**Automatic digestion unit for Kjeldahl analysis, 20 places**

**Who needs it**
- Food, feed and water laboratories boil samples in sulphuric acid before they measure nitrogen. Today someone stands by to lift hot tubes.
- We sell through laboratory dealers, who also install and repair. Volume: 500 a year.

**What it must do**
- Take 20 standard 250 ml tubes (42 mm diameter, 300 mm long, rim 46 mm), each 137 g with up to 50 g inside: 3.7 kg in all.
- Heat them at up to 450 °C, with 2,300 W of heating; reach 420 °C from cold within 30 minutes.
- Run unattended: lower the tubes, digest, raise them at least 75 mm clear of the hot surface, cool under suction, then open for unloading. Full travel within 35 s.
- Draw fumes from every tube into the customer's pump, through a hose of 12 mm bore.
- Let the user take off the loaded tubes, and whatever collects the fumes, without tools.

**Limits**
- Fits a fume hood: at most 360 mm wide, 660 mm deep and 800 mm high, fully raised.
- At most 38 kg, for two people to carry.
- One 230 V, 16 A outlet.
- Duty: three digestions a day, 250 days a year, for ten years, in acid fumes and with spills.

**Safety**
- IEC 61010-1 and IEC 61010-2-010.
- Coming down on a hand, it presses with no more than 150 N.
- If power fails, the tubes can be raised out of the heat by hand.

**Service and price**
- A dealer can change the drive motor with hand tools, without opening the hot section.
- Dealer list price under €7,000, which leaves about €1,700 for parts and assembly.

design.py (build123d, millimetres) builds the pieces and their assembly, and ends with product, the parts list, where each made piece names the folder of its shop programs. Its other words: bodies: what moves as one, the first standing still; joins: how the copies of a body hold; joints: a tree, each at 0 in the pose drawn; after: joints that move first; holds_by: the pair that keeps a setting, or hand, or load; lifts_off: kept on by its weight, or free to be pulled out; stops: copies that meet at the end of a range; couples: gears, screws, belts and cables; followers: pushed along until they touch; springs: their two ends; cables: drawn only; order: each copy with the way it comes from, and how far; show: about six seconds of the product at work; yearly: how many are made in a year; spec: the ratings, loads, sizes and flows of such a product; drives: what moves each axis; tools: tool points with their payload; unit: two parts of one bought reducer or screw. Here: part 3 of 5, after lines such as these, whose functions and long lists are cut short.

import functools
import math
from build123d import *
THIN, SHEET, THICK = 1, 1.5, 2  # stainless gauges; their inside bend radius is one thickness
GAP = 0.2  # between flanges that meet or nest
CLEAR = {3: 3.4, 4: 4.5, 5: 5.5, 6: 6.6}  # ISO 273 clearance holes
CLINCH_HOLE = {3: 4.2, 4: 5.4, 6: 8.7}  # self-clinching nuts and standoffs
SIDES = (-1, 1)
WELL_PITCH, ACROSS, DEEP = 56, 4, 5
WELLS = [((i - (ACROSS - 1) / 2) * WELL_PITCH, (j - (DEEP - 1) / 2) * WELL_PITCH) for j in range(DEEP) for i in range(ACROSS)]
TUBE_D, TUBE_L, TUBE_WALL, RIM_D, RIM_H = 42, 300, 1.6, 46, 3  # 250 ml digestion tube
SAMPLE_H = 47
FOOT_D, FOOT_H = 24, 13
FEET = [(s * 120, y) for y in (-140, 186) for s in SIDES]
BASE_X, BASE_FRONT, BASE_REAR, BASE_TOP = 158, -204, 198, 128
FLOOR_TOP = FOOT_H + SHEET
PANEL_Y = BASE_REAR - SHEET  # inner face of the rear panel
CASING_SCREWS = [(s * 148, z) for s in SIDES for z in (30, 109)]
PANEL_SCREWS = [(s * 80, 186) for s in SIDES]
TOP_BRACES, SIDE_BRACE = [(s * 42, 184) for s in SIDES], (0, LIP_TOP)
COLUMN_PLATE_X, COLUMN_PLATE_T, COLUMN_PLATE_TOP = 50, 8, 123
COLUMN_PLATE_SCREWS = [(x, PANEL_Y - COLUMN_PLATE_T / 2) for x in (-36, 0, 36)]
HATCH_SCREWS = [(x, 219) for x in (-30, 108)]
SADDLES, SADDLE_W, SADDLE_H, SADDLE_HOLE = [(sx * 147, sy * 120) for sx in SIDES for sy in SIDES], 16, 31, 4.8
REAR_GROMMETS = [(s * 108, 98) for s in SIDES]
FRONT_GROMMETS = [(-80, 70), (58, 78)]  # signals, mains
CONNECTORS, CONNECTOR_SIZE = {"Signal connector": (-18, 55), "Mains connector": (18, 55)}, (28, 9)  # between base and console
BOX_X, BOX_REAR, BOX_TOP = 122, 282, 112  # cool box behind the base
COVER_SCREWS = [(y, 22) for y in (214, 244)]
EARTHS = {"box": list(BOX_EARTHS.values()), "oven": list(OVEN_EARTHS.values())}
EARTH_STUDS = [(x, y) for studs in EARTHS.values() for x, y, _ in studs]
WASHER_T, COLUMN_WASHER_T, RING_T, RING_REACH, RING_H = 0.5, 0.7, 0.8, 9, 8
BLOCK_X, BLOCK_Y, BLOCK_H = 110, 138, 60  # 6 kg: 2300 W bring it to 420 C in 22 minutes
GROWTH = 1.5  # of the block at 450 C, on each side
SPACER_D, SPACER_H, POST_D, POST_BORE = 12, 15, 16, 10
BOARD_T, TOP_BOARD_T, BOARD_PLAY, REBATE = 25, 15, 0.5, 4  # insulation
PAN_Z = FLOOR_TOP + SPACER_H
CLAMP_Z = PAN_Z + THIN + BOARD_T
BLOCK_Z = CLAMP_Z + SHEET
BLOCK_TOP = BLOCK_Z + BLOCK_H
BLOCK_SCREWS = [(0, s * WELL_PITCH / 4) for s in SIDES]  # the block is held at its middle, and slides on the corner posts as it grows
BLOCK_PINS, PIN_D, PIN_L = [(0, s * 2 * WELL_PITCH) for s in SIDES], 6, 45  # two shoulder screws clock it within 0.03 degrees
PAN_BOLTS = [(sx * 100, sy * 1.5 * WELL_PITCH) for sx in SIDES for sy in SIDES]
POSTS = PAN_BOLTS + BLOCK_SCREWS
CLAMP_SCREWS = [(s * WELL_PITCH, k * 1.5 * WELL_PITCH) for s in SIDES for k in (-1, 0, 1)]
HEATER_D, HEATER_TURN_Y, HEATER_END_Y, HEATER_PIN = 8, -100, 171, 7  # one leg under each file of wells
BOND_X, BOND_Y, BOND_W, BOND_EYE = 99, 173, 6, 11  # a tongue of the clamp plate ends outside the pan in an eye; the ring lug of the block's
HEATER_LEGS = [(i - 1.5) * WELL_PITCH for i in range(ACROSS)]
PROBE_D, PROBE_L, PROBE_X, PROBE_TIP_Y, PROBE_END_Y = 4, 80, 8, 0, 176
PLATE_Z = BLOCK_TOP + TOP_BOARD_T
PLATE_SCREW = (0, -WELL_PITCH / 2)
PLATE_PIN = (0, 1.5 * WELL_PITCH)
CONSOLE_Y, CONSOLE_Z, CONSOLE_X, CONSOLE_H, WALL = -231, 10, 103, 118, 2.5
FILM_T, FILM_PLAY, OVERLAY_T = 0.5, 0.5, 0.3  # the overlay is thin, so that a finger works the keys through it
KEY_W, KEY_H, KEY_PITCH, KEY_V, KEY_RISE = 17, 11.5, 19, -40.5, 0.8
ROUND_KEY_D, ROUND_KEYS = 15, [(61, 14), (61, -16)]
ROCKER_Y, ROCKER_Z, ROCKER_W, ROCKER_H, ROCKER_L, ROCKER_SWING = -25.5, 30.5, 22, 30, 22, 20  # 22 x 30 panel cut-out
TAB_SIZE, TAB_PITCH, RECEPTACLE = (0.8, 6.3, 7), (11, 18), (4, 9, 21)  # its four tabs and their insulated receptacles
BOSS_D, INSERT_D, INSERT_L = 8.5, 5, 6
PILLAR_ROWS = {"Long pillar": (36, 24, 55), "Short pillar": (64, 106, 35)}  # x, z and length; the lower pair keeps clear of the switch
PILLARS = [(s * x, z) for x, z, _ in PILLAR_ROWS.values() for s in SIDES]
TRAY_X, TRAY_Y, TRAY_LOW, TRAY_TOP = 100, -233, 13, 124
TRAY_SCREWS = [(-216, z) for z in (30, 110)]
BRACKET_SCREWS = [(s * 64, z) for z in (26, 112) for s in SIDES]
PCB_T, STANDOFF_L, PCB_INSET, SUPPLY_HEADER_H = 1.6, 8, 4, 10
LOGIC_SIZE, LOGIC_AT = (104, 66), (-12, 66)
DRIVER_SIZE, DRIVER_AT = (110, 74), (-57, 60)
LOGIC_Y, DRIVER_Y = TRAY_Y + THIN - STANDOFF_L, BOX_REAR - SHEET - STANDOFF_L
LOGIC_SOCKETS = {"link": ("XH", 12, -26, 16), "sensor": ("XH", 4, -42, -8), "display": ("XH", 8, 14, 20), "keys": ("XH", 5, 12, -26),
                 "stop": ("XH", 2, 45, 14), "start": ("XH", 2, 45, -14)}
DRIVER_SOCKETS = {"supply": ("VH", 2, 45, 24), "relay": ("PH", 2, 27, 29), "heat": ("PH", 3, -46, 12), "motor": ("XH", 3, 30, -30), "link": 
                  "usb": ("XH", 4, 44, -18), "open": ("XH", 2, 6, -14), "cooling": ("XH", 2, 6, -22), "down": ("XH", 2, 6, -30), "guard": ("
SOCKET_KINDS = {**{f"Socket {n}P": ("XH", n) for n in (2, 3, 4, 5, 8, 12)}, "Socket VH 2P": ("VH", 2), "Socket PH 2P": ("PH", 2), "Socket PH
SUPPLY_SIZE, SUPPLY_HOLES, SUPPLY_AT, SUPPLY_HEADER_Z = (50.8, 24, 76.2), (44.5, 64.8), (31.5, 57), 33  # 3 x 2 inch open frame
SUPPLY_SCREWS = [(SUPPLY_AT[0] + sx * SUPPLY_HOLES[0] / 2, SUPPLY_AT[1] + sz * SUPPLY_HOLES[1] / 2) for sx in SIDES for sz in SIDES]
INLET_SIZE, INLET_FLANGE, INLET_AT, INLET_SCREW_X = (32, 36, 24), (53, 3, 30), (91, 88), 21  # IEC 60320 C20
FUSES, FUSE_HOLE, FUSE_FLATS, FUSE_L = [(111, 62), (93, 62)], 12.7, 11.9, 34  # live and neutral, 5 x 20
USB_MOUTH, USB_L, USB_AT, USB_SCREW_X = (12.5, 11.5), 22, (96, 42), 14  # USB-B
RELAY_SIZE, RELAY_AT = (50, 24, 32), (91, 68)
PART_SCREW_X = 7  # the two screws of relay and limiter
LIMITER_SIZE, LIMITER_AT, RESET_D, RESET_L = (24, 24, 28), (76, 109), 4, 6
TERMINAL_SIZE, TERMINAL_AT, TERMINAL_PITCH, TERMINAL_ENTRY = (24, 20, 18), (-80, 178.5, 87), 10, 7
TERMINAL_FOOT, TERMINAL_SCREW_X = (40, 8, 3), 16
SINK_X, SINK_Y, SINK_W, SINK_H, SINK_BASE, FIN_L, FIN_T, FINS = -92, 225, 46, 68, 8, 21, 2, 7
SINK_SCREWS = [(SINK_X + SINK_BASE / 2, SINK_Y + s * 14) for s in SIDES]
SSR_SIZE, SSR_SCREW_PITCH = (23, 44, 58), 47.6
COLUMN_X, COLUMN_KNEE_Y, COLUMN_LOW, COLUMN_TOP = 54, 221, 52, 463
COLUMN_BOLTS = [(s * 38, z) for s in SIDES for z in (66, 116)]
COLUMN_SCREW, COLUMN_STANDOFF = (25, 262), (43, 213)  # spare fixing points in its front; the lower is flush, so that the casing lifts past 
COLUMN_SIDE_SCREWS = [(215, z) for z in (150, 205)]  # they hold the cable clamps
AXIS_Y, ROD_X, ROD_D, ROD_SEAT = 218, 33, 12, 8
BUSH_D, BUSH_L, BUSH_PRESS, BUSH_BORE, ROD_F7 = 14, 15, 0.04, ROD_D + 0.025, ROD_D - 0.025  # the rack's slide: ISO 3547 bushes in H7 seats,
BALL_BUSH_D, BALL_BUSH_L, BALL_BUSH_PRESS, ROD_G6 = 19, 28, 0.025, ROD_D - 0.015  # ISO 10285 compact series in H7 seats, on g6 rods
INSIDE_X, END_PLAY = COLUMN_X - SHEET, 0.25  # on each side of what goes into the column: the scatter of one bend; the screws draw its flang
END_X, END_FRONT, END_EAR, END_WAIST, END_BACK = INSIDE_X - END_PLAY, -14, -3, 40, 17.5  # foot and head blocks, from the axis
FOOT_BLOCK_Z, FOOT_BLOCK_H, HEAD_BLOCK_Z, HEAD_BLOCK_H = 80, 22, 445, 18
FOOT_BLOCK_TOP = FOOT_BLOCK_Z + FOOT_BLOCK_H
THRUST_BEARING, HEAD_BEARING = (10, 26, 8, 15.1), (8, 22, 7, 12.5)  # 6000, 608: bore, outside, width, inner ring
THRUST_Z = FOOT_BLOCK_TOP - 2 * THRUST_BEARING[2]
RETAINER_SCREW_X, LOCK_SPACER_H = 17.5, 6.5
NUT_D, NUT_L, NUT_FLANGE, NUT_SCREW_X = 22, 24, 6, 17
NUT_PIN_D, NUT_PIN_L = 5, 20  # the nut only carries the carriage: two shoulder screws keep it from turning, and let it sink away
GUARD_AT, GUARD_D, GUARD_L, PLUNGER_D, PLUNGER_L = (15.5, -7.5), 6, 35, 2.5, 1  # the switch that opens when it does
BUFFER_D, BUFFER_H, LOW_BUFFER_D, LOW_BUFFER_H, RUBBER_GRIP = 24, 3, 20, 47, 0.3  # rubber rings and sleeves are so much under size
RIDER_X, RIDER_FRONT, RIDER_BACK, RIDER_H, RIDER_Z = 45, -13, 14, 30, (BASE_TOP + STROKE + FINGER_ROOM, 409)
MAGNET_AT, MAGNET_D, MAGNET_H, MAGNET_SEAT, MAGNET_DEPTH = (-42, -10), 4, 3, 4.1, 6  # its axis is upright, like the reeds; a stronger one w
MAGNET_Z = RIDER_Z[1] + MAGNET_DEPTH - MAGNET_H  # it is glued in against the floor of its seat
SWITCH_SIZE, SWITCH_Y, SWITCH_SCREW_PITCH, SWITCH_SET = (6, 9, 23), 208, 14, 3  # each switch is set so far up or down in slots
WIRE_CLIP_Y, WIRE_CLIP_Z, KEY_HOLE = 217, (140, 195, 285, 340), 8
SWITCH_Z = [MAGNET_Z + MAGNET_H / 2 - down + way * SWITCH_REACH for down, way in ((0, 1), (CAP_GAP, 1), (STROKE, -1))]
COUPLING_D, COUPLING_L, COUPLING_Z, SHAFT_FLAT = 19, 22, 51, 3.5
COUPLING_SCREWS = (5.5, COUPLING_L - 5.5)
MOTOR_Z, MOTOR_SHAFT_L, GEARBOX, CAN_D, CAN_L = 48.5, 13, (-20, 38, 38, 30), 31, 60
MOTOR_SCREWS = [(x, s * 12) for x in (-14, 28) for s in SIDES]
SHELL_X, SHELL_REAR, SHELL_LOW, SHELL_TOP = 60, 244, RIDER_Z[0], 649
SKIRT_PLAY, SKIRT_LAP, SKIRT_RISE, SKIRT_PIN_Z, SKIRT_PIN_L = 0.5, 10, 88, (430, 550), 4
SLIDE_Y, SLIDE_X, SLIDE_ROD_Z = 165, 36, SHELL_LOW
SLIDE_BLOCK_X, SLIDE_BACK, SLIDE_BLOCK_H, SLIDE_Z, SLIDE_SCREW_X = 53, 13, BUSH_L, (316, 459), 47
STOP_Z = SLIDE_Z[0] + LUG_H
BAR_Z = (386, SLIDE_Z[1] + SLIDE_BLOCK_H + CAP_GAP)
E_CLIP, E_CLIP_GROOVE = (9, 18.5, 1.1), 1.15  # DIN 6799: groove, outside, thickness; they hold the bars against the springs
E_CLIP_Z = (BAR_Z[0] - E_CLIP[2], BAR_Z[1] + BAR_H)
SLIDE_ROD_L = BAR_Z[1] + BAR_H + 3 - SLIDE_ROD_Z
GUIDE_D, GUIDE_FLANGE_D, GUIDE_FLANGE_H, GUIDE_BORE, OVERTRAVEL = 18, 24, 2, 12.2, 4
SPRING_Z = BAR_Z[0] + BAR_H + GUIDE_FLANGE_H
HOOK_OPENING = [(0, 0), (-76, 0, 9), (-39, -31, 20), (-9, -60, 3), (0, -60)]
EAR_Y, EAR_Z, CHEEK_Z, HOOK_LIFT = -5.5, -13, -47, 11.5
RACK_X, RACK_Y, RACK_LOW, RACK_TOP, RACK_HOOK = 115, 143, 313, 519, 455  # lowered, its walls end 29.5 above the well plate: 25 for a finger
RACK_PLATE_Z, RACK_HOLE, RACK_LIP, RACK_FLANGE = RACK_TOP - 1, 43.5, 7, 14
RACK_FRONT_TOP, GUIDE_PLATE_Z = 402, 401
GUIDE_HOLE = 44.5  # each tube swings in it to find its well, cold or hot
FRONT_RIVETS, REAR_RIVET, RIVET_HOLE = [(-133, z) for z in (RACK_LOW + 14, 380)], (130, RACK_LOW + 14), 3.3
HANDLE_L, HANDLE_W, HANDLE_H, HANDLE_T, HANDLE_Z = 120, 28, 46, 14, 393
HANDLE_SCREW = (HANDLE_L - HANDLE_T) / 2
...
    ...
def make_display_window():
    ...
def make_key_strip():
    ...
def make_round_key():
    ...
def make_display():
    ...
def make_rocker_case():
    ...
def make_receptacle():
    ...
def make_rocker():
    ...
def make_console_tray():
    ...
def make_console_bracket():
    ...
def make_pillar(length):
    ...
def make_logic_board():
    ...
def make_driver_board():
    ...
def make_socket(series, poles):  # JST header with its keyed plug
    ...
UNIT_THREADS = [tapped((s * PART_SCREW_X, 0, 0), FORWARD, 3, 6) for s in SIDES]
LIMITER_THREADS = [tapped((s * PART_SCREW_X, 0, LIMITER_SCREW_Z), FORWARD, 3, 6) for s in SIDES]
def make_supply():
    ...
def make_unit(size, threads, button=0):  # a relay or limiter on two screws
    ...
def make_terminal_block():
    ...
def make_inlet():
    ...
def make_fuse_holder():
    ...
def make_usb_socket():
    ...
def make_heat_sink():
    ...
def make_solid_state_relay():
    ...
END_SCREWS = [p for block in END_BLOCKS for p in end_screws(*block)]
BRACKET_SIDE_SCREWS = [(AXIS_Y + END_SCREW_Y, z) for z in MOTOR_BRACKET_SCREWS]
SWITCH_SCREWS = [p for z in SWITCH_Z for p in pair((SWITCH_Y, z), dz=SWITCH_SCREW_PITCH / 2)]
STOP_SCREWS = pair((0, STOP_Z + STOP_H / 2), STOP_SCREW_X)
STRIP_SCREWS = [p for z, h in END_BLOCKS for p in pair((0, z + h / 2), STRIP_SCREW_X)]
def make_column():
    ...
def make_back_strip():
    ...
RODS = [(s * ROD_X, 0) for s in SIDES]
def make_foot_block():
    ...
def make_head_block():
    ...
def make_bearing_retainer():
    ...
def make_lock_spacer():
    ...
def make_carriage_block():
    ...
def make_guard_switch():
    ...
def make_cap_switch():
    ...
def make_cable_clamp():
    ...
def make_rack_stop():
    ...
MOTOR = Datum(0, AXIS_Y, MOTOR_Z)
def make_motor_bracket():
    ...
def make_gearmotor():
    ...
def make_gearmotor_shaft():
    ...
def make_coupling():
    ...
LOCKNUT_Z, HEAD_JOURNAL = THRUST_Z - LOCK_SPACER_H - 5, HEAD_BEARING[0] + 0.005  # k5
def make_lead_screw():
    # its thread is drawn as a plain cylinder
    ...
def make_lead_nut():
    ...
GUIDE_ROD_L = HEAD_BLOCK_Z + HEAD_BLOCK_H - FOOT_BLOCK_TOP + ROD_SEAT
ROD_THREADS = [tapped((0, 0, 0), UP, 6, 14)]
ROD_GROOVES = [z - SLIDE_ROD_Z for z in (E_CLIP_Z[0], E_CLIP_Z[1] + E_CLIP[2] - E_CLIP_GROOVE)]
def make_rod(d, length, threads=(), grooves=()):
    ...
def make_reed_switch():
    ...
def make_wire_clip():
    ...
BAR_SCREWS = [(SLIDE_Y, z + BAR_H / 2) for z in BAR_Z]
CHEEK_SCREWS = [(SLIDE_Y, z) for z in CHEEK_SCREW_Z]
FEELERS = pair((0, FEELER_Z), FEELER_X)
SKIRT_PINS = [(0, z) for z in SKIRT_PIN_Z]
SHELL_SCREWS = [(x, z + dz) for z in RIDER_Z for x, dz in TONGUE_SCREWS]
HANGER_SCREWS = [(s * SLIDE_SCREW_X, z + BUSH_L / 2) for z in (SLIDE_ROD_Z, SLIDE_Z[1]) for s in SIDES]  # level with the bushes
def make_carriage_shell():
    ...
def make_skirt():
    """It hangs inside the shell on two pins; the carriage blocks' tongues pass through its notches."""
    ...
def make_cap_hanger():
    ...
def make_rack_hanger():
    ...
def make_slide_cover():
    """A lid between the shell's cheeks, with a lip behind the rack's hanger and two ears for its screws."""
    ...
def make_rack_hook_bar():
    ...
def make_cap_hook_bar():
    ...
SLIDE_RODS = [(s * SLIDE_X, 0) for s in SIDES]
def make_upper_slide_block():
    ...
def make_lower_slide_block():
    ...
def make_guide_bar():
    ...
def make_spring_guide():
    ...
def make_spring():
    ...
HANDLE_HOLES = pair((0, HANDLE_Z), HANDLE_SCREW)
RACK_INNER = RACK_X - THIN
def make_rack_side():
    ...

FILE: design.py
def make_rack_top():
    t, at, top, end = SHEET, RACK, RACK_PLATE_Z, RACK_Y - 1
    lip = RACK_INNER - 4
    with BuildPart() as plate:
        with BuildSketch(at.side(RACK_INNER - t)):
            add(outline(mirrored([(end - 6, top - 2 * t), (end - 6, top - RACK_FLANGE, 2)])))
        extrude(amount=t)
        add(at.fold("Y", (6 - end, end - 6), (RACK_INNER, top), (-1, -1), t))
        mirror(about=Plane.YZ)
        with BuildSketch(at.level(top - t)):
            Rectangle(2 * (RACK_INNER - 2 * t), 2 * (end - 2 * t))
            holes(WELLS, RACK_HOLE)
        with BuildSketch(at.front(t - end), at.front(end)):
            add(outline(mirrored([(lip, top - 2 * t), (lip, top - RACK_LIP + 2), (lip - 2, top - RACK_LIP)])))
        extrude(amount=t)
        for s in SIDES:
            add(at.fold("X", (-lip, lip), (s * end, top), (-s, -1), t))
    return plate.part


def make_rack_guide_plate():
    t, at, top, reach = THIN, RACK, GUIDE_PLATE_Z, 100
    with BuildPart() as plate:
        with BuildSketch(at.side(RACK_INNER - t)):
            add(outline(mirrored([(reach, top - 2 * t), (reach, HANDLE_Z - 10, 3)])))
            holes(HANDLE_HOLES, CLEAR[5])
        extrude(amount=t)
        add(at.fold("Y", (-reach, reach), (RACK_INNER, top), (-1, -1), t))
        mirror(about=Plane.YZ)
        with BuildSketch(at.level(top - t)):
            patch(2 * t - RACK_INNER, RACK_INNER - 2 * t, 2 * t - RACK_Y, RACK_Y + EAR_Y - THIN - GAP, 2)
            holes(WELLS, GUIDE_HOLE)
        extrude(amount=t)
    return plate.part


def make_rack_front():
    t, at, end = THIN, RACK, 18 - RACK_Y
    with BuildPart() as front:
        with BuildSketch(at.side(RACK_INNER - t)):
            add(outline([(2 * t - RACK_Y, RACK_LOW), (end, RACK_LOW, 2), (end, RACK_FRONT_TOP, 2), (2 * t - RACK_Y, RACK_FRONT_TOP)]))
            holes(FRONT_RIVETS, RIVET_HOLE)
        extrude(amount=t)
        add(at.fold("Z", (RACK_LOW, RACK_FRONT_TOP), (RACK_INNER, -RACK_Y), (-1, 1), t))
        mirror(about=Plane.YZ)
        with BuildSketch(at.front(t - RACK_Y)):
            patch(2 * t - RACK_INNER, RACK_INNER - 2 * t, RACK_LOW, RACK_FRONT_TOP)
        extrude(amount=t)
    return front.part


def make_rack_rear():
    t, at = THIN, RACK
    back, root = RACK_Y + EAR_Y, RACK_INNER - 2 * t
    flanges = ((RACK_LOW, RACK_HOOK + CHEEK_Z - 14), (RACK_HOOK + 3, RACK_PLATE_Z - RACK_FLANGE - 1))
    with BuildPart() as rear:
        with BuildSketch(at.side(RACK_INNER - t)):
            for z0, z1 in flanges:
                add(outline([(back - 2 * t, z0), (back - 2 * t, z1), (back - RACK_FLANGE, z1, 2), (back - RACK_FLANGE, z0, 2)]))
            holes([REAR_RIVET], RIVET_HOLE)
        extrude(amount=t)
        for span in flanges:
            add(at.fold("Z", span, (RACK_INNER, back), (-1, -1), t))
        mirror(about=Plane.YZ)
        with BuildSketch(at.front(back)):
            add(outline(mirrored([(root, RACK_LOW), (root, RACK_PLATE_Z - 2 * SHEET - 0.5, 1)])))
        extrude(amount=t)
    return rear.part


HANDLE_THREADS = [tapped((0, s * HANDLE_SCREW, 0), UP, 5, 12) for s in SIDES]


def make_handle():
    with BuildPart() as handle:
        with BuildSketch(Plane.YZ):
            inner = HANDLE_L / 2 - HANDLE_T
            add(outline(mirrored([(inner, HANDLE_H - HANDLE_T - 2, 5), (inner, 0), (HANDLE_L / 2, 0), (HANDLE_L / 2, HANDLE_H, 16)])))
        extrude(amount=HANDLE_W / 2, both=True)
        fillet([e for f in handle.faces().filter_by(Axis.X) for e in f.edges() if e.center().Z > 0.1], 2.5)
        sockets(HANDLE_THREADS)
    return handle.part


def make_tube():
    r, inner = TUBE_D / 2, TUBE_D / 2 - TUBE_WALL
    with BuildPart() as tube:
        with BuildSketch(Plane.XZ):
            with BuildLine():
                RadiusArc((0, 0), (r, r), -r)
                Polyline((r, r), (r, TUBE_L - RIM_H), (RIM_D / 2, TUBE_L - RIM_H), (RIM_D / 2, TUBE_L), (inner, TUBE_L), (inner, r))
                RadiusArc((inner, r), (0, TUBE_WALL), inner)
                Line((0, TUBE_WALL), (0, 0))
            make_face()
        revolve(axis=Axis.Z)
    return tube.part


def make_sample():
    r = TUBE_D / 2 - TUBE_WALL - 0.05
    with BuildPart() as sample:
        with BuildSketch(Plane.XZ):
            with BuildLine():
                RadiusArc((0, 0), (r, r), -r)
                Polyline((r, r), (r, SAMPLE_H), (0, SAMPLE_H), (0, 0))
            make_face()
        revolve(axis=Axis.Z)
    return sample.part


# ---- Cap
CAP_HANDLE_HOLES = [(0, CAP_MIDDLE + s * HANDLE_SCREW) for s in SIDES]

def make_cap_frame():
    t, at, high = SHEET, CAP, CAP_TOP - 2 * SHEET
    back, nose, strip_end = CAP_REAR + EAR_Y, CAP_FRONT + t + GAP, CAP_REAR - 1
    ear_low, ear_top = (RAIL_Z + s * RAIL_EAR_H / 2 for s in SIDES)
    (inner, outer), knee = (FEELER_X + s * FEELER_W / 2 for s in SIDES), FEELER_Z - FEELER_LAP
    with BuildPart() as frame:
        with BuildSketch(at.side(CAP_X - t)):
            add(outline([(nose, CAP_SIDE_LOW), (nose, high), (strip_end, high), (strip_end, CAP_HOOK), *shifted(HOOK_OPENING[1:], CAP_REAR, CAP_HOOK), (CAP_REAR, CAP_SIDE_LOW, 2)]))
            patch(*CAP_WINDOW_Y, *CAP_WINDOW_Z, 3, Mode.SUBTRACT)
        extrude(amount=t)
        add(at.fold("Y", (CAP_FRONT + 3 * t, back - 3 * t), (CAP_X, CAP_TOP), (-1, -1), t))
        mirror(about=Plane.YZ)
        with BuildSketch(at.level(CAP_TOP - t)):
            patch(2 * t - CAP_X, CAP_X - 2 * t, CAP_FRONT + 2 * t, back - 2 * t)
            holes(CAP_HANDLE_HOLES, CLEAR[5])
            holes(CLIPS + HEADER_CLIPS, CLEAR[4])
        with BuildSketch(at.front(CAP_FRONT + t)):
            add(outline(mirrored([(CAP_X, high), (CAP_X, ear_top, 1), (CAP_X + RAIL_W, ear_top, 2), (CAP_X + RAIL_W, ear_low, 2), (CAP_X, ear_low, 1), (CAP_X, CAP_SIDE_LOW - VALANCE_LAP, 3)])))
            patch(-CAP_WINDOW_X, CAP_WINDOW_X, *CAP_WINDOW_Z, 4, Mode.SUBTRACT)
        with BuildSketch(at.front(back)):
            add(outline(mirrored([(CAP_X - 3 * t, high), (CAP_X - 3 * t, CAP_REAR_LOW, 3), (outer, CAP_REAR_LOW, 3), (outer, knee), (inner, knee), (inner, CAP_REAR_LOW, 3)])))
        extrude(amount=t)
        with BuildSketch(at.side(inner), at.side(-outer)):  # the ramps push the plungers in as the cap is hooked on
            add(bent_lip(back - t, knee, FEELER_TURN, FEELER_RAMP, t))
        extrude(amount=FEELER_W)
        for y, s in ((CAP_FRONT, 1), (back, -1)):
            add(at.fold("X", (3 * t - CAP_X, CAP_X - 3 * t), (y, CAP_TOP), (s, -1), t))
    return frame.part


def make_cap_valance():
    with BuildPart() as valance:
        with BuildSketch(CAP.front(CAP_FRONT)):
            add(outline(mirrored([(CAP_X, CAP_SIDE_LOW, 0.5), (CAP_X, CAP_LOW, 3)])))
        extrude(amount=THIN)
    return valance.part


RAIL_L = RAIL_Y[1] - RAIL_Y[0]


def make_tray_rail():
    with BuildPart() as rail:
        with BuildSketch(Plane.XZ):
            RectangleRounded(RAIL_W, RAIL_H, 1)
        extrude(amount=RAIL_L / 2, both=True)
    return rail.part


def glass_path(grow):
    """A collector's tube, outlet and ten branches, at their outside size and so much more."""
    r, (y0, y1), reach = COLLECTOR_D / 2 + grow, COLLECTOR_Y, WELL_PITCH / 2
    with BuildPart() as branch:
        with BuildLine(Plane.XZ) as line:
            FilletPolyline((0, BRANCH_RISE), (reach, BRANCH_RISE), (reach, BRANCH_END_Z - COLLECTOR_Z), radius=BRANCH_R)
        with BuildSketch(Plane((0, 0, BRANCH_RISE), z_dir=RIGHT)):
            Circle(BRANCH_D / 2 + grow)
        sweep(path=line.line)
    with BuildPart() as glass:
        with BuildSketch(Plane.YX):
            add(outline([(y0 - grow, 0), (y0 - grow, r, 9 + grow), (y1 + grow, r, 6 + grow), (y1 + grow, 0)]))
        revolve(axis=Axis.Y)
        with BuildSketch(Plane.XZ.offset(-y1 - 10)), Locations((0, HEADER_Z - COLLECTOR_Z)):
            Circle(SPIGOT_D / 2 + grow)
        extrude(amount=20)
        with Locations(*[Location((0, y, 0), (0, 0, turn)) for _, y in WELLS[::ACROSS] for turn in (0, 180)]):
            add(branch.part)
    return glass.part


def make_collector():
    with BuildPart() as collector:
        add(glass_path(0))
        add(glass_path(-GLASS), mode=Mode.SUBTRACT)
    return collector.part


def make_header():
    with BuildPart() as header:
        for less, mode in ((0, Mode.ADD), (GLASS, Mode.SUBTRACT)):
            with BuildSketch(Plane.YZ.offset(BARB_X - 12 + less)):
                Circle(HEADER_D / 2 - less)
            extrude(amount=WELL_PITCH - BARB_X + 24 - 2 * less, mode=mode)
            with BuildSketch(Plane.XZ):
                with GridLocations(2 * WELL_PITCH, 1, 2, 1):
                    Circle(SPIGOT_D / 2 - less)
            extrude(amount=HEADER_Y - COLLECTOR_Y[1] - 11, mode=mode)
            with BuildSketch():
                with Locations((BARB_X, 0)):
                    Circle(SPIGOT_D / 2 - less)
            extrude(amount=BARB_END - HEADER_Z, mode=mode)
        for back in (0, 8, 16):  # the barb's beads
            with Locations(Plane((BARB_X, 0, BARB_END - HEADER_Z + back + 6), z_dir=DOWN)):
                add(turned([(SPIGOT_D / 2 - 0.5, 0), (SPIGOT_D / 2 + 0.7, 0), (SPIGOT_D / 2 - 0.5, 6)]))
    return header.part


def make_fume_head():
    """A hollow double cone. Its origin lies where the lower cone meets the inner edge of the tube's rim."""
    slope, roof, seat, bend = math.radians(BELL_SLOPE), math.radians(BELL_ROOF), TUBE_D / 2 - TUBE_WALL, 2.2
    waist = BELL_D / 2 + bend  # where the cones would meet, unrounded
    walls = []
    for less in (0, GLASS):
        tip, neck = DRIP_D / 2 - less, BRANCH_D / 2 - less
        corner = waist - less * (1 / math.cos(roof) + 1 / math.cos(slope)) / (math.tan(roof) + math.tan(slope))
        tip_z, corner_z = ((r - seat) * math.tan(slope) + less / math.cos(slope) for r in (tip, corner))
        walls.append([(tip, -DRIP_DROP), (tip, tip_z, 1 + less), (corner, corner_z, bend - less), (neck, corner_z + (corner - neck) * math.tan(roof), 3 + less), (neck, BELL_H)])
    return turned(walls[0] + walls[1][::-1])


def make_clip(d, neck, reach):
    """A spring clip for a tube: its jaws reach past the tube's middle, and flare to let it in."""
    r = (d - CLIP_GRIP) / 2
    with BuildPart() as clip:
        with BuildSketch(Plane.XZ):
            for grow, mode in ((CLIP_T, Mode.ADD), (0, Mode.SUBTRACT)):
                Circle(r + grow, mode=mode)
                patch(-neck - grow, neck + grow, 0, reach - CLIP_T + grow, 1 + grow, mode)
            mouth = [Vector(d, 0).rotate(Axis.Z, -turn) for turn in (CLIP_WRAP, 180 - CLIP_WRAP)]
            add(outline([(0, 0), *[(p.X, p.Y) for p in mouth]]), mode=Mode.SUBTRACT)
            with PolarLocations(r + CLIP_FLARE / 2, 2, -CLIP_WRAP, 4 * CLIP_WRAP - 360):
                Rectangle(CLIP_FLARE, CLIP_T)
        extrude(amount=CLIP_W / 2, both=True)
        Hole(CLEAR[4] / 2)
    return clip.part


# ---- Standard parts
BUTTON_HEAD = {3: (5.7, 1.65, 2), 4: (7.6, 2.2, 2.5), 5: (9.5, 2.75, 3), 6: (10.5, 3.3, 4)}  # ISO 7380: across, high, key
CAP_HEAD = {4: (7, 4, 3), 5: (8.5, 5, 4), 6: (10, 6, 5)}  # ISO 4762
CLINCH_BODY = {3: (6.3, 1.5), 4: (7.9, 2), 6: (11, 4)}


def make_screw(d, length, button=True):
    across, high, key = (BUTTON_HEAD if button else CAP_HEAD)[d]
    with BuildPart() as screw:
        with BuildSketch(Plane.XZ):
            with BuildLine():
                Polyline((0, high), (0, -length), (d * 0.38, -length), (d / 2, d * 0.12 - length), (d / 2, 0), (across / 2, 0), (across / 2, high * 0.15))
                if button:
                    RadiusArc((across / 2, high * 0.15), (key * 0.62, high), -across * 0.6)
                    Line((key * 0.62, high), (0, high))
                else:
                    Polyline((across / 2, high * 0.15), (across / 2, high * 0.9), (across * 0.45, high), (0, high))
            make_face()
        revolve(axis=Axis.Z)
        with BuildSketch(Plane.XY.offset(high)):
            RegularPolygon(key / 2, 6, major_radius=False)
        extrude(amount=-high * 0.55, mode=Mode.SUBTRACT)
    return screw.part


SHOULDER = {5: (4, 8, 9, 4), 6: (5, 9.5, 10, 4.5)}  # by the shoulder's diameter: thread, its length, and the head across and high


def shoulder_threads(d, length):
    return [{**tapped((0, 0, -length), DOWN, *SHOULDER[d][:2]), "male": True}]


def make_shoulder_screw(d, length):
    thread, reach, across, high = SHOULDER[d]
    with BuildPart() as screw:
        add(turned([(0, high), (0, -length - reach), (thread / 2, -length - reach), (thread / 2, -length), (d / 2, -length), (d / 2, 0), (across / 2, 0), (across / 2, high)]))
        with BuildSketch(Plane.XY.offset(high)):
            RegularPolygon(d / 4, 6, major_radius=False)
        extrude(amount=-high * 0.55, mode=Mode.SUBTRACT)
    return screw.part


def make_e_clip():
    groove, outside, t = E_CLIP
    with BuildPart() as clip:
        with BuildSketch():
            Circle(outside / 2)
            holes([(0, 0)], groove)
            patch(0, outside, -0.42 * groove, 0.42 * groove, mode=Mode.SUBTRACT)
        extrude(amount=t)
    return clip.part


def make_clinch_nut(d):
    (across, high), shank = CLINCH_BODY[d], CLINCH_HOLE[d] / 2
    return turned([(d / 2, -0.9), (shank, -0.9), (shank, 0), (across / 2, 0), (across / 2, high), (d / 2, high)])


def make_nut(d, flats, high):
    with BuildPart() as nut:
        with BuildSketch():
            RegularPolygon(flats / 2, 6, major_radius=False)
            Circle(d / 2, mode=Mode.SUBTRACT)
        extrude(amount=high)
    return nut.part


def make_pin(d, z0, z1):
    return turned([(0, z0), (d / 2, z0), (d / 2, z1), (0, z1)])


def make_rivet():
    grip = 2 * THIN
    return turned([(0, 1.8), (1.6, 1.45), (2.6, 0), (1.5, 0), (1.5, -grip), (2.6, -grip), (1.6, -grip - 1.45), (0, -grip - 1.8)])


def make_earth_lug():
    with BuildPart() as lug:
        with BuildSketch():
            Circle(4)
            patch(0, RING_REACH, -2, 2)
            holes([(0, 0)], 4.3)
        extrude(amount=RING_T)
        with Locations((RING_REACH, 0)):
            Cylinder(2.1, RING_H, align=BOTTOM)
    return lug.part


def make_inner_ring(bearing):
    return ring(bearing[3], bearing[0], bearing[2])


def make_outer_ring(bearing):
    return ring(bearing[1], bearing[3] + 0.6, bearing[2])


# ---- Where the small parts go: for each, its uses and their places, with z pointing the way it comes from
def on_front(points, y, way):
    return facing([(x, y, z) for x, z in points], way)


def on_level(points, z, way):
    return facing([(x, y, z) for x, y in points], way)


def on_sides(points, x, outward=1, sides=SIDES):
    return [place for s in sides for place in facing([(s * x, y, z) for y, z in points], (s * outward, 0, 0))]


def on_axis(points, z, way):
    return on_level([(x, AXIS_Y + y) for x, y in points], z, way)


def on_board(at, y):
    return Location(Plane((at[0], y, at[1]), (1, 0, 0), FORWARD))


def plugged(kind):
    boards = (("logic", LOGIC_SOCKETS, on_board(LOGIC_AT, LOGIC_Y)), ("driver", DRIVER_SOCKETS, on_board(DRIVER_AT, DRIVER_Y)))
    return {f"{board} {use}": [place * Pos(x, y, PCB_T)] for board, table, place in boards for use, (series, poles, x, y) in table.items() if (series, poles) == kind}


ON_FACE = CONSOLE.place * Location(FACE.offset(-FILM_T))
ON_FLANK = CONSOLE.place * Location(FLANK)
SLIDE_AT = [(x, SLIDE_Y) for x, _ in SLIDE_RODS]
WALL_BOARDS = {"driver": grid(DRIVER_AT, DRIVER_SIZE), "supply": SUPPLY_SCREWS}
BRANCH_JOINT_Z = (BRANCH_END_Z + BELL_Z + BELL_H) / 2
SKIRT_PIN_Y = SHELL_REAR - SKIRT_PIN_L
RECEPTACLES = [ON_FLANK * Pos(u * TAB_PITCH[0] / 2, v * TAB_PITCH[1] / 2, -ROCKER_L) for v in SIDES for u in SIDES]
PLACES = {
    "Clinch nut M3": {"bracket": on_sides(TRAY_SCREWS, TRAY_X - 2 * THIN, -1), "inlet": on_front(pair(INLET_AT, INLET_SCREW_X), BOX_REAR - SHEET, FORWARD),
                      "shelf": on_level(TERMINAL_SCREWS, TERMINAL_AT[2] - SHEET, DOWN)},
    "Clinch nut M4": {
        "chassis": on_level(FEET[:2] + HATCH_SCREWS, FLOOR_TOP, UP) + on_front(BRACKET_SCREWS[:2], BASE_FRONT + THIN + SHEET, BACK) + on_sides(COVER_SCREWS, BOX_X - THIN - SHEET, -1),
        "panel": on_level(PANEL_SCREWS + FEET[2:], FLOOR_TOP + SHEET, UP),
        "casing": on_front(CASING_SCREWS, PANEL_Y - THIN, FORWARD) + on_front(BRACKET_SCREWS[2:], BASE_FRONT + THIN, BACK),
        "motor": on_sides(BRACKET_SIDE_SCREWS, END_X - SHEET, -1) + on_axis(MOTOR_SCREWS, MOTOR_Z + SHEET, UP),
        "column": on_front([COLUMN_SCREW], BASE_REAR + SHEET, BACK),
        "cheek": on_sides(CHEEK_SCREWS[:1], SHELL_X - SHEET, -1),
        "lid": on_sides(CHEEK_SCREWS[1:], SHELL_X - SHEET - GAP - THIN, -1)},
    "Clinch nut M6": {"column": on_front(COLUMN_BOLTS, BASE_REAR + SHEET, BACK)},
    "Standoff": {"logic": on_front(grid(LOGIC_AT, LOGIC_SIZE), TRAY_Y + THIN, FORWARD)},
    "Short standoff": {"skirt": on_front(SKIRT_PINS, SHELL_REAR, FORWARD), "column": on_front([COLUMN_STANDOFF], BASE_REAR, BACK)},
    "Washer M3": {"skirt": on_front(SKIRT_PINS, SKIRT_PIN_Y, FORWARD)},
    "Board spacer": {use: on_front(spots, DRIVER_Y, BACK) for use, spots in WALL_BOARDS.items()},
    "Earth stud": {"earth": on_level(EARTH_STUDS, FOOT_H, UP)},
    "Plate stud": {"plate": on_level([PLATE_PIN], PLATE_Z + SHEET, DOWN)},
    "Casing lug": {"casing": [Location(Plane((x, y, BASE_TOP - THIN), RIGHT, DOWN)) for x, y in TOP_BRACES]
                             + [Location(Plane((s * (BASE_X - THIN), *SIDE_BRACE), BACK, (-s, 0, 0))) for s in SIDES]},
    "Earth lug": {use: [Location((x, y, FLOOR_TOP + WASHER_T), (0, 0, turn)) for x, y, turn in studs] for use, studs in EARTHS.items()},
    "Block lug": {"bond": [Location(Plane((BOND_X, BOND_Y, CLAMP_Z - WASHER_T), LEFT, DOWN))]},
    "Nut M4": {**{use: [Pos(x, y, FLOOR_TOP + WASHER_T + RING_T) for x, y, _ in studs] for use, studs in EARTHS.items()},
               "clip": on_level(CLIPS + HEADER_CLIPS, CAP_TOP - SHEET - CLIP_T, DOWN), "bond": on_level([(BOND_X, BOND_Y)], CLAMP_Z - WASHER_T - RING_T, DOWN)},
    "Nut M5": {"pan": on_level(PAN_BOLTS, PAN_Z + THIN, UP)},
    "Lock washer M4": {"earth": on_level(EARTH_STUDS, FLOOR_TOP, UP), "bond": on_level([(BOND_X, BOND_Y)], CLAMP_Z, DOWN)},
    "Lock washer M6": {"column": on_front(COLUMN_BOLTS, PANEL_Y - COLUMN_PLATE_T, FORWARD)},
    "Wave washer": {"oven": on_level(BLOCK_SCREWS, FOOT_H, DOWN)},
    "Disc spring": {"clamp": on_level(CLAMP_SCREWS, CLAMP_Z, DOWN)},
    **{name: {"shell": on_front(pair((0, z), x), TRAY_Y - length, BACK)} for name, (x, z, length) in PILLAR_ROWS.items()},
    "Insert": {"shell": [spot for x, z, length in PILLAR_ROWS.values() for spot in on_front(pair((0, z), x), TRAY_Y - length, BACK)]},
    "Screw M3x4": {"skirt": on_front(SKIRT_PINS, SKIRT_PIN_Y - WASHER_T, FORWARD)},
    "Screw M3x5": {**{use: on_front(spots, DRIVER_Y - PCB_T, FORWARD) for use, spots in WALL_BOARDS.items()},
                   **{f"{use} wall": on_front(spots, BOX_REAR, BACK) for use, spots in WALL_BOARDS.items()}},
    "Screw M3x6": {
        "tray": on_sides(TRAY_SCREWS, TRAY_X),
        "logic": on_front(grid(LOGIC_AT, LOGIC_SIZE), LOGIC_Y - PCB_T, FORWARD),
        "inlet": on_front(pair(INLET_AT, INLET_SCREW_X), BOX_REAR + INLET_FLANGE[1], BACK),
        "usb": on_front(pair(USB_AT, USB_SCREW_X), BOX_REAR, BACK),
        "relay": on_front(pair(RELAY_AT, PART_SCREW_X), PANEL_Y, FORWARD),
        "limiter": on_front(LIMITER_SCREWS, BASE_REAR, BACK),
        "terminal": on_level(TERMINAL_SCREWS, TERMINAL_AT[2] + TERMINAL_FOOT[2], UP),
        "switch": on_sides(SWITCH_SCREWS, COLUMN_X, sides=[-1]) + on_sides(COLUMN_SIDE_SCREWS, COLUMN_X, sides=[1]),
        "retainer": on_axis(pair((0, 0), RETAINER_SCREW_X), FOOT_BLOCK_TOP + SHEET, UP)},
    "Screw M4x6": {
        "panel": on_level(PANEL_SCREWS, FOOT_H, DOWN),
        "casing": on_front(CASING_SCREWS, BASE_REAR, BACK),
        "bracket": on_front(BRACKET_SCREWS, BASE_FRONT - THIN, FORWARD),
        "cover": on_sides(COVER_SCREWS, BOX_X),
        "hatch": on_level(HATCH_SCREWS, FOOT_H - THIN, DOWN),
        "motor bracket": on_sides(BRACKET_SIDE_SCREWS, COLUMN_X),
        "column": on_front([COLUMN_SCREW], BASE_REAR, FORWARD),
        "lid": on_sides(CHEEK_SCREWS[1:], SHELL_X),
        "cheek": on_sides(CHEEK_SCREWS[:1], SHELL_X, sides=[1]),
        "hose": on_sides(CHEEK_SCREWS[:1], SHELL_X + CLIP_T, sides=[-1])},
    "Screw M4x8": {
        "sink": on_level(SINK_SCREWS, FOOT_H, DOWN),
        "bond": on_level([(BOND_X, BOND_Y)], BLOCK_Z, UP),
        "pillar": on_front(PILLARS, TRAY_Y + THIN, BACK),
        "foot": on_sides(END_SCREWS[:2], COLUMN_X),
        "head": on_sides(END_SCREWS[2:], COLUMN_X),
        "strip": on_front(STRIP_SCREWS, AXIS_Y + END_BACK + SHEET, BACK),
        "stop": on_front(STOP_SCREWS, BASE_REAR + SHEET, BACK),
        "clip": on_level(CLIPS + HEADER_CLIPS, CAP_TOP, UP),
        "relay": on_sides(pair((SINK_Y, FLOOR_TOP + SINK_H / 2), dz=SSR_SCREW_PITCH / 2), 3 - SINK_X, sides=[-1])},
    "Screw M4x10": {"shell": on_front(SHELL_SCREWS, SHELL_REAR, BACK), "column plate": on_level(COLUMN_PLATE_SCREWS, FOOT_H, DOWN)},
    "Screw M4x25": {"plate": on_level([PLATE_SCREW], PLATE_Z + SHEET, UP)},
    "Screw M5x10": {
        "clamp": on_level(CLAMP_SCREWS, CLAMP_Z - WASHER_T, DOWN),
        "bar": on_sides(BAR_SCREWS, SHELL_X),
        "rack handle": on_sides(HANDLE_HOLES, RACK_INNER - THIN, -1),
        "cap handle": on_level(CAP_HANDLE_HOLES, CAP_TOP - SHEET, DOWN)},
    "Screw M5x12": {"hanger": on_front(HANGER_SCREWS, RACK_Y, FORWARD)},
    "Screw M5x25": {"pan": on_level(PAN_BOLTS, FOOT_H, DOWN)},
    "Screw M6x16": {"column": on_front(COLUMN_BOLTS, PANEL_Y - COLUMN_PLATE_T - COLUMN_WASHER_T, FORWARD)},
    "Nut pin": {"nut": on_axis(pair((0, 0), NUT_SCREW_X), RIDER_Z[0] - NUT_PIN_L, DOWN)},
    "Block pin": {"oven": on_level(BLOCK_PINS, BLOCK_Z - PIN_L, DOWN)},
    "Cap screw M4x35": {"motor": on_axis(MOTOR_SCREWS, MOTOR_Z - GEARBOX[3], DOWN)},
    "Cap screw M5x55": {"oven": on_level(BLOCK_SCREWS, FOOT_H - WASHER_T, DOWN)},
    "Cap screw M6x25": {"rod": on_axis(RODS, FOOT_BLOCK_Z, DOWN)},
    "Set screw": {f"coupling {k + 1}": on_front([(0, COUPLING_Z + z)], AXIS_Y + COUPLING_D / 2, BACK) for k, z in enumerate(COUPLING_SCREWS)},
    "E-clip": {use: [Location((x, y, z), (0, 0, 90)) for x, y in SLIDE_AT] for use, z in zip(("low", "high"), E_CLIP_Z)},
    "Cap switch": {"cap": on_front(FEELERS, CAP_REAR + EAR_Y, BACK)},
    "Thin nut M6": {"guard": on_axis([GUARD_AT], RIDER_Z[0] + RIDER_H, UP), "cap front": on_front(FEELERS, CAP_REAR, FORWARD), "cap rear": on_front(FEELERS, CAP_REAR + THICK, BACK)},
    "Tail grommet": {"cheek": on_sides([TAIL_HOLE_AT], SHELL_X - SHEET)},
    "Rivet": {"rack": on_sides(FRONT_RIVETS + [REAR_RIVET], RACK_X)},
    "Grommet": {"panel": on_front(REAR_GROMMETS, PANEL_Y, BACK), "tray": on_front(FRONT_GROMMETS, TRAY_Y, BACK)},
    "Ball bush": {"rider 1": on_axis(RODS, RIDER_Z[0] + BALL_BUSH_L, DOWN), "rider 2": on_axis(RODS, RIDER_Z[1] + RIDER_H, DOWN)},
    "Bush": {"slide 1": on_level(SLIDE_AT, SLIDE_ROD_Z, UP), "slide 2": on_level(SLIDE_AT, SLIDE_Z[1], UP)},
    "Buffer": {"high": on_axis(RODS, HEAD_BLOCK_Z - BUFFER_H, UP)},
    "Low buffer": {"low": on_axis(RODS, FOOT_BLOCK_TOP + SHEET, UP)},
    **{name: plugged(kind) for name, kind in SOCKET_KINDS.items()},
}


def places(piece):
    return [place for use in PLACES[piece].values() for place in use]


def each(shape, spots):
    return [spot * shape for spot in spots]


if __name__ == "__main__":
    lining = GROWTH + BOARD_T / 2
    ports = [(x, HEATER_D) for x in HEATER_LEGS] + [(s * PROBE_X, PROBE_D) for s in SIDES] + [(BOND_X, BOND_W)]
    thrust = [Pos(0, AXIS_Y, THRUST_Z + k * THRUST_BEARING[2]) for k in range(2)]
    handles = [Location(Plane((s * RACK_X, 0, HANDLE_Z), (0, 0, 1), (s, 0, 0))) for s in SIDES] + [Pos(0, CAP_MIDDLE, CAP_TOP)]
    assembly = Compound(children=[
        BASE.place * make_chassis(),  # Chassis-1
        BASE.place * make_casing(),  # Casing-1
        *each(make_casing_lug(), places("Casing lug")),  # Casing lug
        PANEL.place * make_rear_panel(),  # Rear panel-1
        PANEL.place * make_drive_cover(),  # Drive cover-1
        PANEL.place * make_cover_seal(),  # Cover seal-1
        PANEL.place * make_hatch_cover(),  # Hatch cover-1
        Pos(0, PANEL_Y - COLUMN_PLATE_T / 2, FLOOR_TOP) * make_column_plate(),  # Column plate-1
        *each(make_saddle(), [Pos(x, y, FLOOR_TOP) for x, y in SADDLES]),  # Cable saddle
        *each(make_foot(), on_level(FEET, FOOT_H, UP)),  # Foot
        *each(make_grommet(), places("Grommet")),  # Grommet
        on_board(CONNECTORS["Signal connector"], BASE_FRONT + THIN) * make_connector(),  # Signal connector-1
        on_board(CONNECTORS["Mains connector"], BASE_FRONT + THIN) * make_connector(),  # Mains connector-1
        *each(make_pan_spacer(), on_level(POSTS, FLOOR_TOP, UP)),  # Pan spacer
        PAN.place * make_pan(),  # Pan-1
        Pos(0, 0, PAN_Z + THIN) * make_floor_board(),  # Floor insulation-1
        *each(make_wall_board(SIDE_BOARD_L), [Pos(s * (BLOCK_X + lining), 0, CLAMP_Z) * Rot(0, 0, s * 90) for s in SIDES]),  # Side insulation
        Pos(0, -BLOCK_Y - lining, CLAMP_Z) * make_wall_board(END_BOARD_L, 1),  # Front insulation-1
        Pos(0, BLOCK_Y + lining, CLAMP_Z) * make_wall_board(END_BOARD_L, -1, ports),  # Rear insulation-1
        Pos(0, 0, BLOCK_TOP) * make_top_board(),  # Top insulation-1
        *each(ring(POST_D, POST_BORE, BOARD_T), on_level(POSTS, PAN_Z + THIN, UP)),  # Block post
        Pos(0, 0, CLAMP_Z) * make_clamp_plate(),  # Clamp plate-1
        Pos(0, 0, BLOCK_Z) * make_heating_block(),  # Heating block-1
        *each(make_heater(), [Pos(s * WELL_PITCH, 0, BLOCK_Z + HEATER_D / 2) for s in SIDES]),  # Heater
        Pos(-PROBE_X, PROBE_TIP_Y, BLOCK_Z + PROBE_D / 2) * make_probe(),  # Temperature probe-1
        Pos(PROBE_X, PROBE_TIP_Y, BLOCK_Z + PROBE_D / 2) * make_probe(),  # Limiter bulb-1
        Pos(0, 0, BASE_TOP) * make_kerb(),  # Kerb-1
        Pos(0, 0, PLATE_Z) * make_well_plate(),  # Well plate-1
        CONSOLE.place * make_console_bracket(),  # Console bracket-1
        CONSOLE.place * make_console_tray(),  # Console tray-1
        CONSOLE.place * make_console_shell(),  # Console shell-1
        ON_FACE * make_overlay(),  # Overlay-1
        ON_FACE * make_display_window(),  # Display window-1
        ON_FACE * Pos(0, 0, FILM_T - WALL) * make_display(),  # Display-1
        ON_FACE * Pos(0, KEY_V, -FILM_T) * make_key_strip(),  # Key strip-1
        *each(make_round_key(), [ON_FACE * Pos(u, v, -FILM_T) for u, v in ROUND_KEYS]),  # Round key

        ON_FLANK * make_rocker_case(),  # Mains switch-1
        ON_FLANK * Pos(0, 0, -2) * make_rocker(),  # Rocker-1
        *each(make_receptacle(), RECEPTACLES),  # Receptacle
        *each(make_pillar(PILLAR_ROWS["Long pillar"][-1]), places("Long pillar")),  # Long pillar
        *each(make_pillar(PILLAR_ROWS["Short pillar"][-1]), places("Short pillar")),  # Short pillar
        on_board(LOGIC_AT, LOGIC_Y) * make_logic_board(),  # Logic board-1
        on_board(DRIVER_AT, DRIVER_Y) * make_driver_board(),  # Driver board-1
        *each(make_socket("XH", 2), places("Socket 2P")),  # Socket 2P
        *each(make_socket("XH", 3), places("Socket 3P")),  # Socket 3P
        *each(make_socket("XH", 4), places("Socket 4P")),  # Socket 4P
        *each(make_socket("XH", 5), places("Socket 5P")),  # Socket 5P
        *each(make_socket("XH", 8), places("Socket 8P")),  # Socket 8P
        *each(make_socket("XH", 12), places("Socket 12P")),  # Socket 12P
        *each(make_socket("VH", 2), places("Socket VH 2P")),  # Socket VH 2P
        *each(make_socket("PH", 2), places("Socket PH 2P")),  # Socket PH 2P
        *each(make_socket("PH", 3), places("Socket PH 3P")),  # Socket PH 3P
        Pos(SUPPLY_AT[0], DRIVER_Y, SUPPLY_AT[1]) * make_supply(),  # Power supply-1
        Pos(INLET_AT[0], BOX_REAR, INLET_AT[1]) * make_inlet(),  # Mains inlet-1
        *each(make_fuse_holder(), [Location(Plane((x, BOX_REAR, z), RIGHT, BACK)) for x, z in FUSES]),  # Fuse holder
        Pos(USB_AT[0], BOX_REAR - SHEET, USB_AT[1]) * make_usb_socket(),  # USB socket-1
        Pos(RELAY_AT[0], BASE_REAR, RELAY_AT[1]) * Rot(0, 0, 180) * make_unit(RELAY_SIZE, UNIT_THREADS),  # Safety relay-1
        Pos(LIMITER_AT[0], PANEL_Y, LIMITER_AT[1]) * make_unit(LIMITER_SIZE, LIMITER_THREADS, RESET_D),  # Limiter-1
        SHELF.place * make_terminal_bracket(),  # Terminal bracket-1
        SHELF.place * make_terminal_block(),  # Terminal block-1
        Pos(SINK_X, SINK_Y, FLOOR_TOP) * make_heat_sink(),  # Heat sink-1
        Location(Plane((SINK_X, SINK_Y, FLOOR_TOP + SINK_H / 2), UP, LEFT)) * make_solid_state_relay(),  # Solid state relay-1
        COLUMN.place * make_column(),  # Column-1
        COLUMN.place * make_back_strip(),  # Back strip-1
        Pos(0, AXIS_Y, FOOT_BLOCK_Z) * make_foot_block(),  # Foot block-1
        Pos(0, AXIS_Y, HEAD_BLOCK_Z) * make_head_block(),  # Head block-1
        Pos(0, AXIS_Y, FOOT_BLOCK_TOP) * make_bearing_retainer(),  # Bearing retainer-1
        *each(make_outer_ring(THRUST_BEARING), thrust),  # Thrust bearing outer
        *each(make_inner_ring(THRUST_BEARING), thrust),  # Thrust bearing inner
        Pos(0, AXIS_Y, HEAD_BLOCK_Z) * make_outer_ring(HEAD_BEARING),  # Head bearing outer-1
        Pos(0, AXIS_Y, HEAD_BLOCK_Z) * make_inner_ring(HEAD_BEARING),  # Head bearing inner-1
        Pos(0, AXIS_Y, THRUST_Z) * make_lead_screw(),  # Lead screw-1
        Pos(0, AXIS_Y, THRUST_Z - LOCK_SPACER_H) * make_lock_spacer(),  # Lock spacer-1
        Pos(0, AXIS_Y, LOCKNUT_Z) * make_nut(THRUST_BEARING[0], 16, 5),  # Locknut-1
        Pos(0, AXIS_Y, COUPLING_Z) * make_coupling(),  # Coupling-1
        MOTOR.place * make_motor_bracket(),  # Motor bracket-1
        MOTOR.place * make_gearmotor(),  # Gearmotor-1
        MOTOR.place * make_gearmotor_shaft(),  # Gearmotor shaft-1
        *each(make_rod(ROD_G6, GUIDE_ROD_L, ROD_THREADS), on_axis(RODS, FOOT_BLOCK_TOP - ROD_SEAT, UP)),  # Guide rod
        *each(ring(BUFFER_D, ROD_D - RUBBER_GRIP, BUFFER_H), places("Buffer")),  # Buffer
        *each(ring(LOW_BUFFER_D, ROD_D - RUBBER_GRIP, LOW_BUFFER_H), places("Low buffer")),  # Low buffer
        *each(make_cable_clamp(), [Pos(INSIDE_X, y, z) for y, z in COLUMN_SIDE_SCREWS]),  # Cable clamp
        *each(make_reed_switch(), [Pos(-INSIDE_X, SWITCH_Y, z) for z in SWITCH_Z]),  # Reed switch
        *each(make_wire_clip(), [Pos(-INSIDE_X, WIRE_CLIP_Y, z) for z in WIRE_CLIP_Z]),  # Wire clip
        Pos(0, BASE_REAR, STOP_Z) * make_rack_stop(),  # Rack stop-1
        *each(make_carriage_block(), [Pos(0, AXIS_Y, z) for z in RIDER_Z]),  # Carriage block
        Pos(0, AXIS_Y, RIDER_Z[0]) * make_lead_nut(),  # Lead nut-1
        *each(make_shoulder_screw(NUT_PIN_D, NUT_PIN_L), places("Nut pin")),  # Nut pin
        Pos(GUARD_AT[0], AXIS_Y + GUARD_AT[1], RIDER_Z[0]) * make_guard_switch(),  # Guard switch-1
        *each(make_cap_switch(), places("Cap switch")),  # Cap switch
        *each(make_nut(GUARD_D, 10, THIN_NUT_H), places("Thin nut M6")),  # Thin nut M6
        *each(make_grommet(*TAIL_GROMMET), places("Tail grommet")),  # Tail grommet
        Pos(MAGNET_AT[0], AXIS_Y + MAGNET_AT[1], MAGNET_Z) * make_pin(MAGNET_D, 0, MAGNET_H),  # Magnet-1
        *each(ring(BUSH_D + BUSH_PRESS, BUSH_BORE, BUSH_L), places("Bush")),  # Bush
        *each(ring(BALL_BUSH_D + BALL_BUSH_PRESS, BUSH_BORE, BALL_BUSH_L), places("Ball bush")),  # Ball bush
        SHELL.place * make_carriage_shell(),  # Carriage shell-1
        SKIRT.place * make_skirt(),  # Skirt-1
        Location(Plane((BARB_X, *CHEEK_SCREWS[0]), BACK, RIGHT)) * make_clip(HOSE_D, 5.5, -BARB_X - SHELL_X),  # Hose clip-1
        CAP.place * make_cap_hanger(),  # Cap hanger-1
        *each(make_guide_bar(), [Pos(0, SLIDE_Y, z) for z in BAR_Z]),  # Guide bar
        *each(make_rod(ROD_F7, SLIDE_ROD_L, grooves=ROD_GROOVES), on_level(SLIDE_AT, SLIDE_ROD_Z, UP)),  # Slide rod
        *each(make_e_clip(), places("E-clip")),  # E-clip
        *each(make_spring_guide(), on_level(SLIDE_AT, SPRING_Z - GUIDE_FLANGE_H, UP)),  # Spring guide
        *each(make_spring(), on_level(SLIDE_AT, SPRING_Z, UP)),  # Spring
        Pos(0, SLIDE_Y, SLIDE_Z[0]) * make_lower_slide_block(),  # Lower slide block-1
        Pos(0, SLIDE_Y, SLIDE_Z[1]) * make_upper_slide_block(),  # Upper slide block-1
        SHELL.place * make_slide_cover(),  # Slide cover-1
        RACK.place * make_rack_hanger(),  # Rack hanger-1
        *each(make_rack_side(), [Pos(x, 0, RACK_LOW) for x in (-RACK_X, RACK_INNER)]),  # Rack side
        RACK.place * make_rack_top(),  # Rack top-1
        RACK.place * make_rack_guide_plate(),  # Rack guide plate-1
        RACK.place * make_rack_front(),  # Rack front-1
        RACK.place * make_rack_rear(),  # Rack rear-1
        Pos(0, RACK_Y + EAR_Y, RACK_HOOK) * make_rack_hook_bar(),  # Rack hook bar-1
        *each(make_handle(), handles),  # Handle
        *each(make_tube(), on_level(WELLS, TUBE_Z, UP)),  # Tube
        *each(make_sample(), on_level(WELLS, TUBE_Z + TUBE_WALL, UP)),  # Sample
        CAP.place * make_cap_frame(),  # Cap frame-1
        CAP.place * make_cap_valance(),  # Cap valance-1
        Pos(0, CAP_REAR + EAR_Y, CAP_HOOK) * make_cap_hook_bar(),  # Cap hook bar-1
        *each(make_tray_rail(), [Pos(s * (CAP_X + RAIL_W / 2), sum(RAIL_Y) / 2, RAIL_Z) for s in SIDES]),  # Tray rail
        *each(make_clip(COLLECTOR_D, 7, CAP_TOP - SHEET - COLLECTOR_Z), [Pos(x, y, COLLECTOR_Z) for x, y in CLIPS]),  # Collector clip
        *each(make_clip(HEADER_D, 5.5, CAP_TOP - SHEET - HEADER_Z), [Location((x, y, HEADER_Z), (0, 0, 90)) for x, y in HEADER_CLIPS]),  # Header clip
        *each(make_collector(), [Pos(s * WELL_PITCH, 0, COLLECTOR_Z) for s in SIDES]),  # Collector
        *each(ring(BRANCH_D + 3, BRANCH_D - RUBBER_GRIP, SLEEVE_L), on_level(WELLS, BRANCH_JOINT_Z - SLEEVE_L / 2, UP)),  # Head sleeve
        *each(make_fume_head(), on_level(WELLS, BELL_Z, UP)),  # Fume head
        *each(ring(SPIGOT_D + 3, SPIGOT_D - RUBBER_GRIP, SLEEVE_L), on_front(pair((0, HEADER_Z), WELL_PITCH), COLLECTOR_Y[1] + 2.5, BACK)),  # Outlet sleeve
        Pos(0, HEADER_Y, HEADER_Z) * make_header(),  # Outlet header-1
        *each(make_clinch_nut(3), places("Clinch nut M3")),  # Clinch nut M3
        *each(make_clinch_nut(4), places("Clinch nut M4")),  # Clinch nut M4
        *each(make_clinch_nut(6), places("Clinch nut M6")),  # Clinch nut M6
        *each(ring(CLINCH_HOLE[3], 3, STANDOFF_L), places("Standoff")),  # Standoff
        *each(ring(CLINCH_HOLE[3], 3, SKIRT_PIN_L), places("Short standoff")),  # Short standoff
        *each(ring(7, 3.2, WASHER_T), places("Washer M3")),  # Washer M3
        *each(make_nut(3, 5.5, STANDOFF_L), places("Board spacer")),  # Board spacer
        *each(make_pin(4, 0, 15), places("Earth stud")),  # Earth stud
        *each(make_pin(4, 0, 25), places("Plate stud")),  # Plate stud
        *each(make_nut(4, 7, 3.2), places("Nut M4")),  # Nut M4
        *each(make_nut(5, 8, 4.7), places("Nut M5")),  # Nut M5
        *each(ring(8, 4.3, WASHER_T), places("Lock washer M4")),  # Lock washer M4
        *each(ring(11, 6.4, COLUMN_WASHER_T), places("Lock washer M6")),  # Lock washer M6
        *each(make_earth_lug(), places("Earth lug")),  # Earth lug
        *each(make_earth_lug(), places("Block lug")),  # Block lug
        *each(ring(10, 5.3, WASHER_T), places("Wave washer")),  # Wave washer
        *each(ring(10, 5.2, WASHER_T), places("Disc spring")),  # Disc spring
        *each(ring(INSERT_D, 4, -INSERT_L), places("Insert")),  # Insert
        *each(make_screw(3, 4), places("Screw M3x4")),  # Screw M3x4
        *each(make_screw(3, 5), places("Screw M3x5")),  # Screw M3x5
        *each(make_screw(3, 6), places("Screw M3x6")),  # Screw M3x6
        *each(make_screw(4, 6), places("Screw M4x6")),  # Screw M4x6
        *each(make_screw(4, 8), places("Screw M4x8")),  # Screw M4x8
        *each(make_screw(4, 10), places("Screw M4x10")),  # Screw M4x10
        *each(make_screw(4, 25), places("Screw M4x25")),  # Screw M4x25
        *each(make_screw(5, 10), places("Screw M5x10")),  # Screw M5x10
        *each(make_screw(5, 12), places("Screw M5x12")),  # Screw M5x12
        *each(make_screw(5, 25), places("Screw M5x25")),  # Screw M5x25
        *each(make_screw(6, 16), places("Screw M6x16")),  # Screw M6x16
        *each(make_shoulder_screw(PIN_D, PIN_L), places("Block pin")),  # Block pin
        *each(make_screw(4, 35, button=False), places("Cap screw M4x35")),  # Cap screw M4x35
        *each(make_screw(5, 55, button=False), places("Cap screw M5x55")),  # Cap screw M5x55
        *each(make_screw(6, 25, button=False), places("Cap screw M6x25")),  # Cap screw M6x25
        *each(make_pin(4, -6, 0), places("Set screw")),  # Set screw
        *each(make_rivet(), places("Rivet")),  # Rivet
    ])


# ---- Lists for the product
def copies(piece, count, first=1):
    return [f"{piece}-{k}" for k in range(first, first + count)]


def named(piece, *uses):
    """The copies of a small part that serve these uses."""
    every = [use for use, spots in PLACES[piece].items() for _ in spots]
    return [f"{piece}-{k + 1}" for k, use in enumerate(every) if use in uses]


def put(names, way=None, travel=0):
    names = [names] if isinstance(names, str) else names
    return {"put": names, "from": list(way), "travel": travel} if way else {"put": names}


def fit(piece, use, travel, sense=1):
    """Steps that bring small parts in along their own axes, one step for each direction."""
    steps = {}
    for name, spot in zip(named(piece, use), PLACES[piece][use]):
        steps.setdefault(tuple(round(sense * v) for v in Plane(spot).z_dir), []).append(name)
    return [put(names, way, travel) for way, names in steps.items()]


def group(name, *steps):
    return {"group": name, "steps": [s for step in steps for s in (step if isinstance(step, list) else [step])]}


def joined(names, other, how):
    return [[name, other, how] for name in names]


def made(name, material, finish, threads=None, **more):
    return {name: {"folder": name.lower().replace(" ", "_"), "material": material, "finish": finish, **({"threads": threads} if threads else {}), **more}}


def bought(name, material, finish, grams, **more):
    return {"bought": name, "material": material, "finish": finish, "grams": grams, **more}
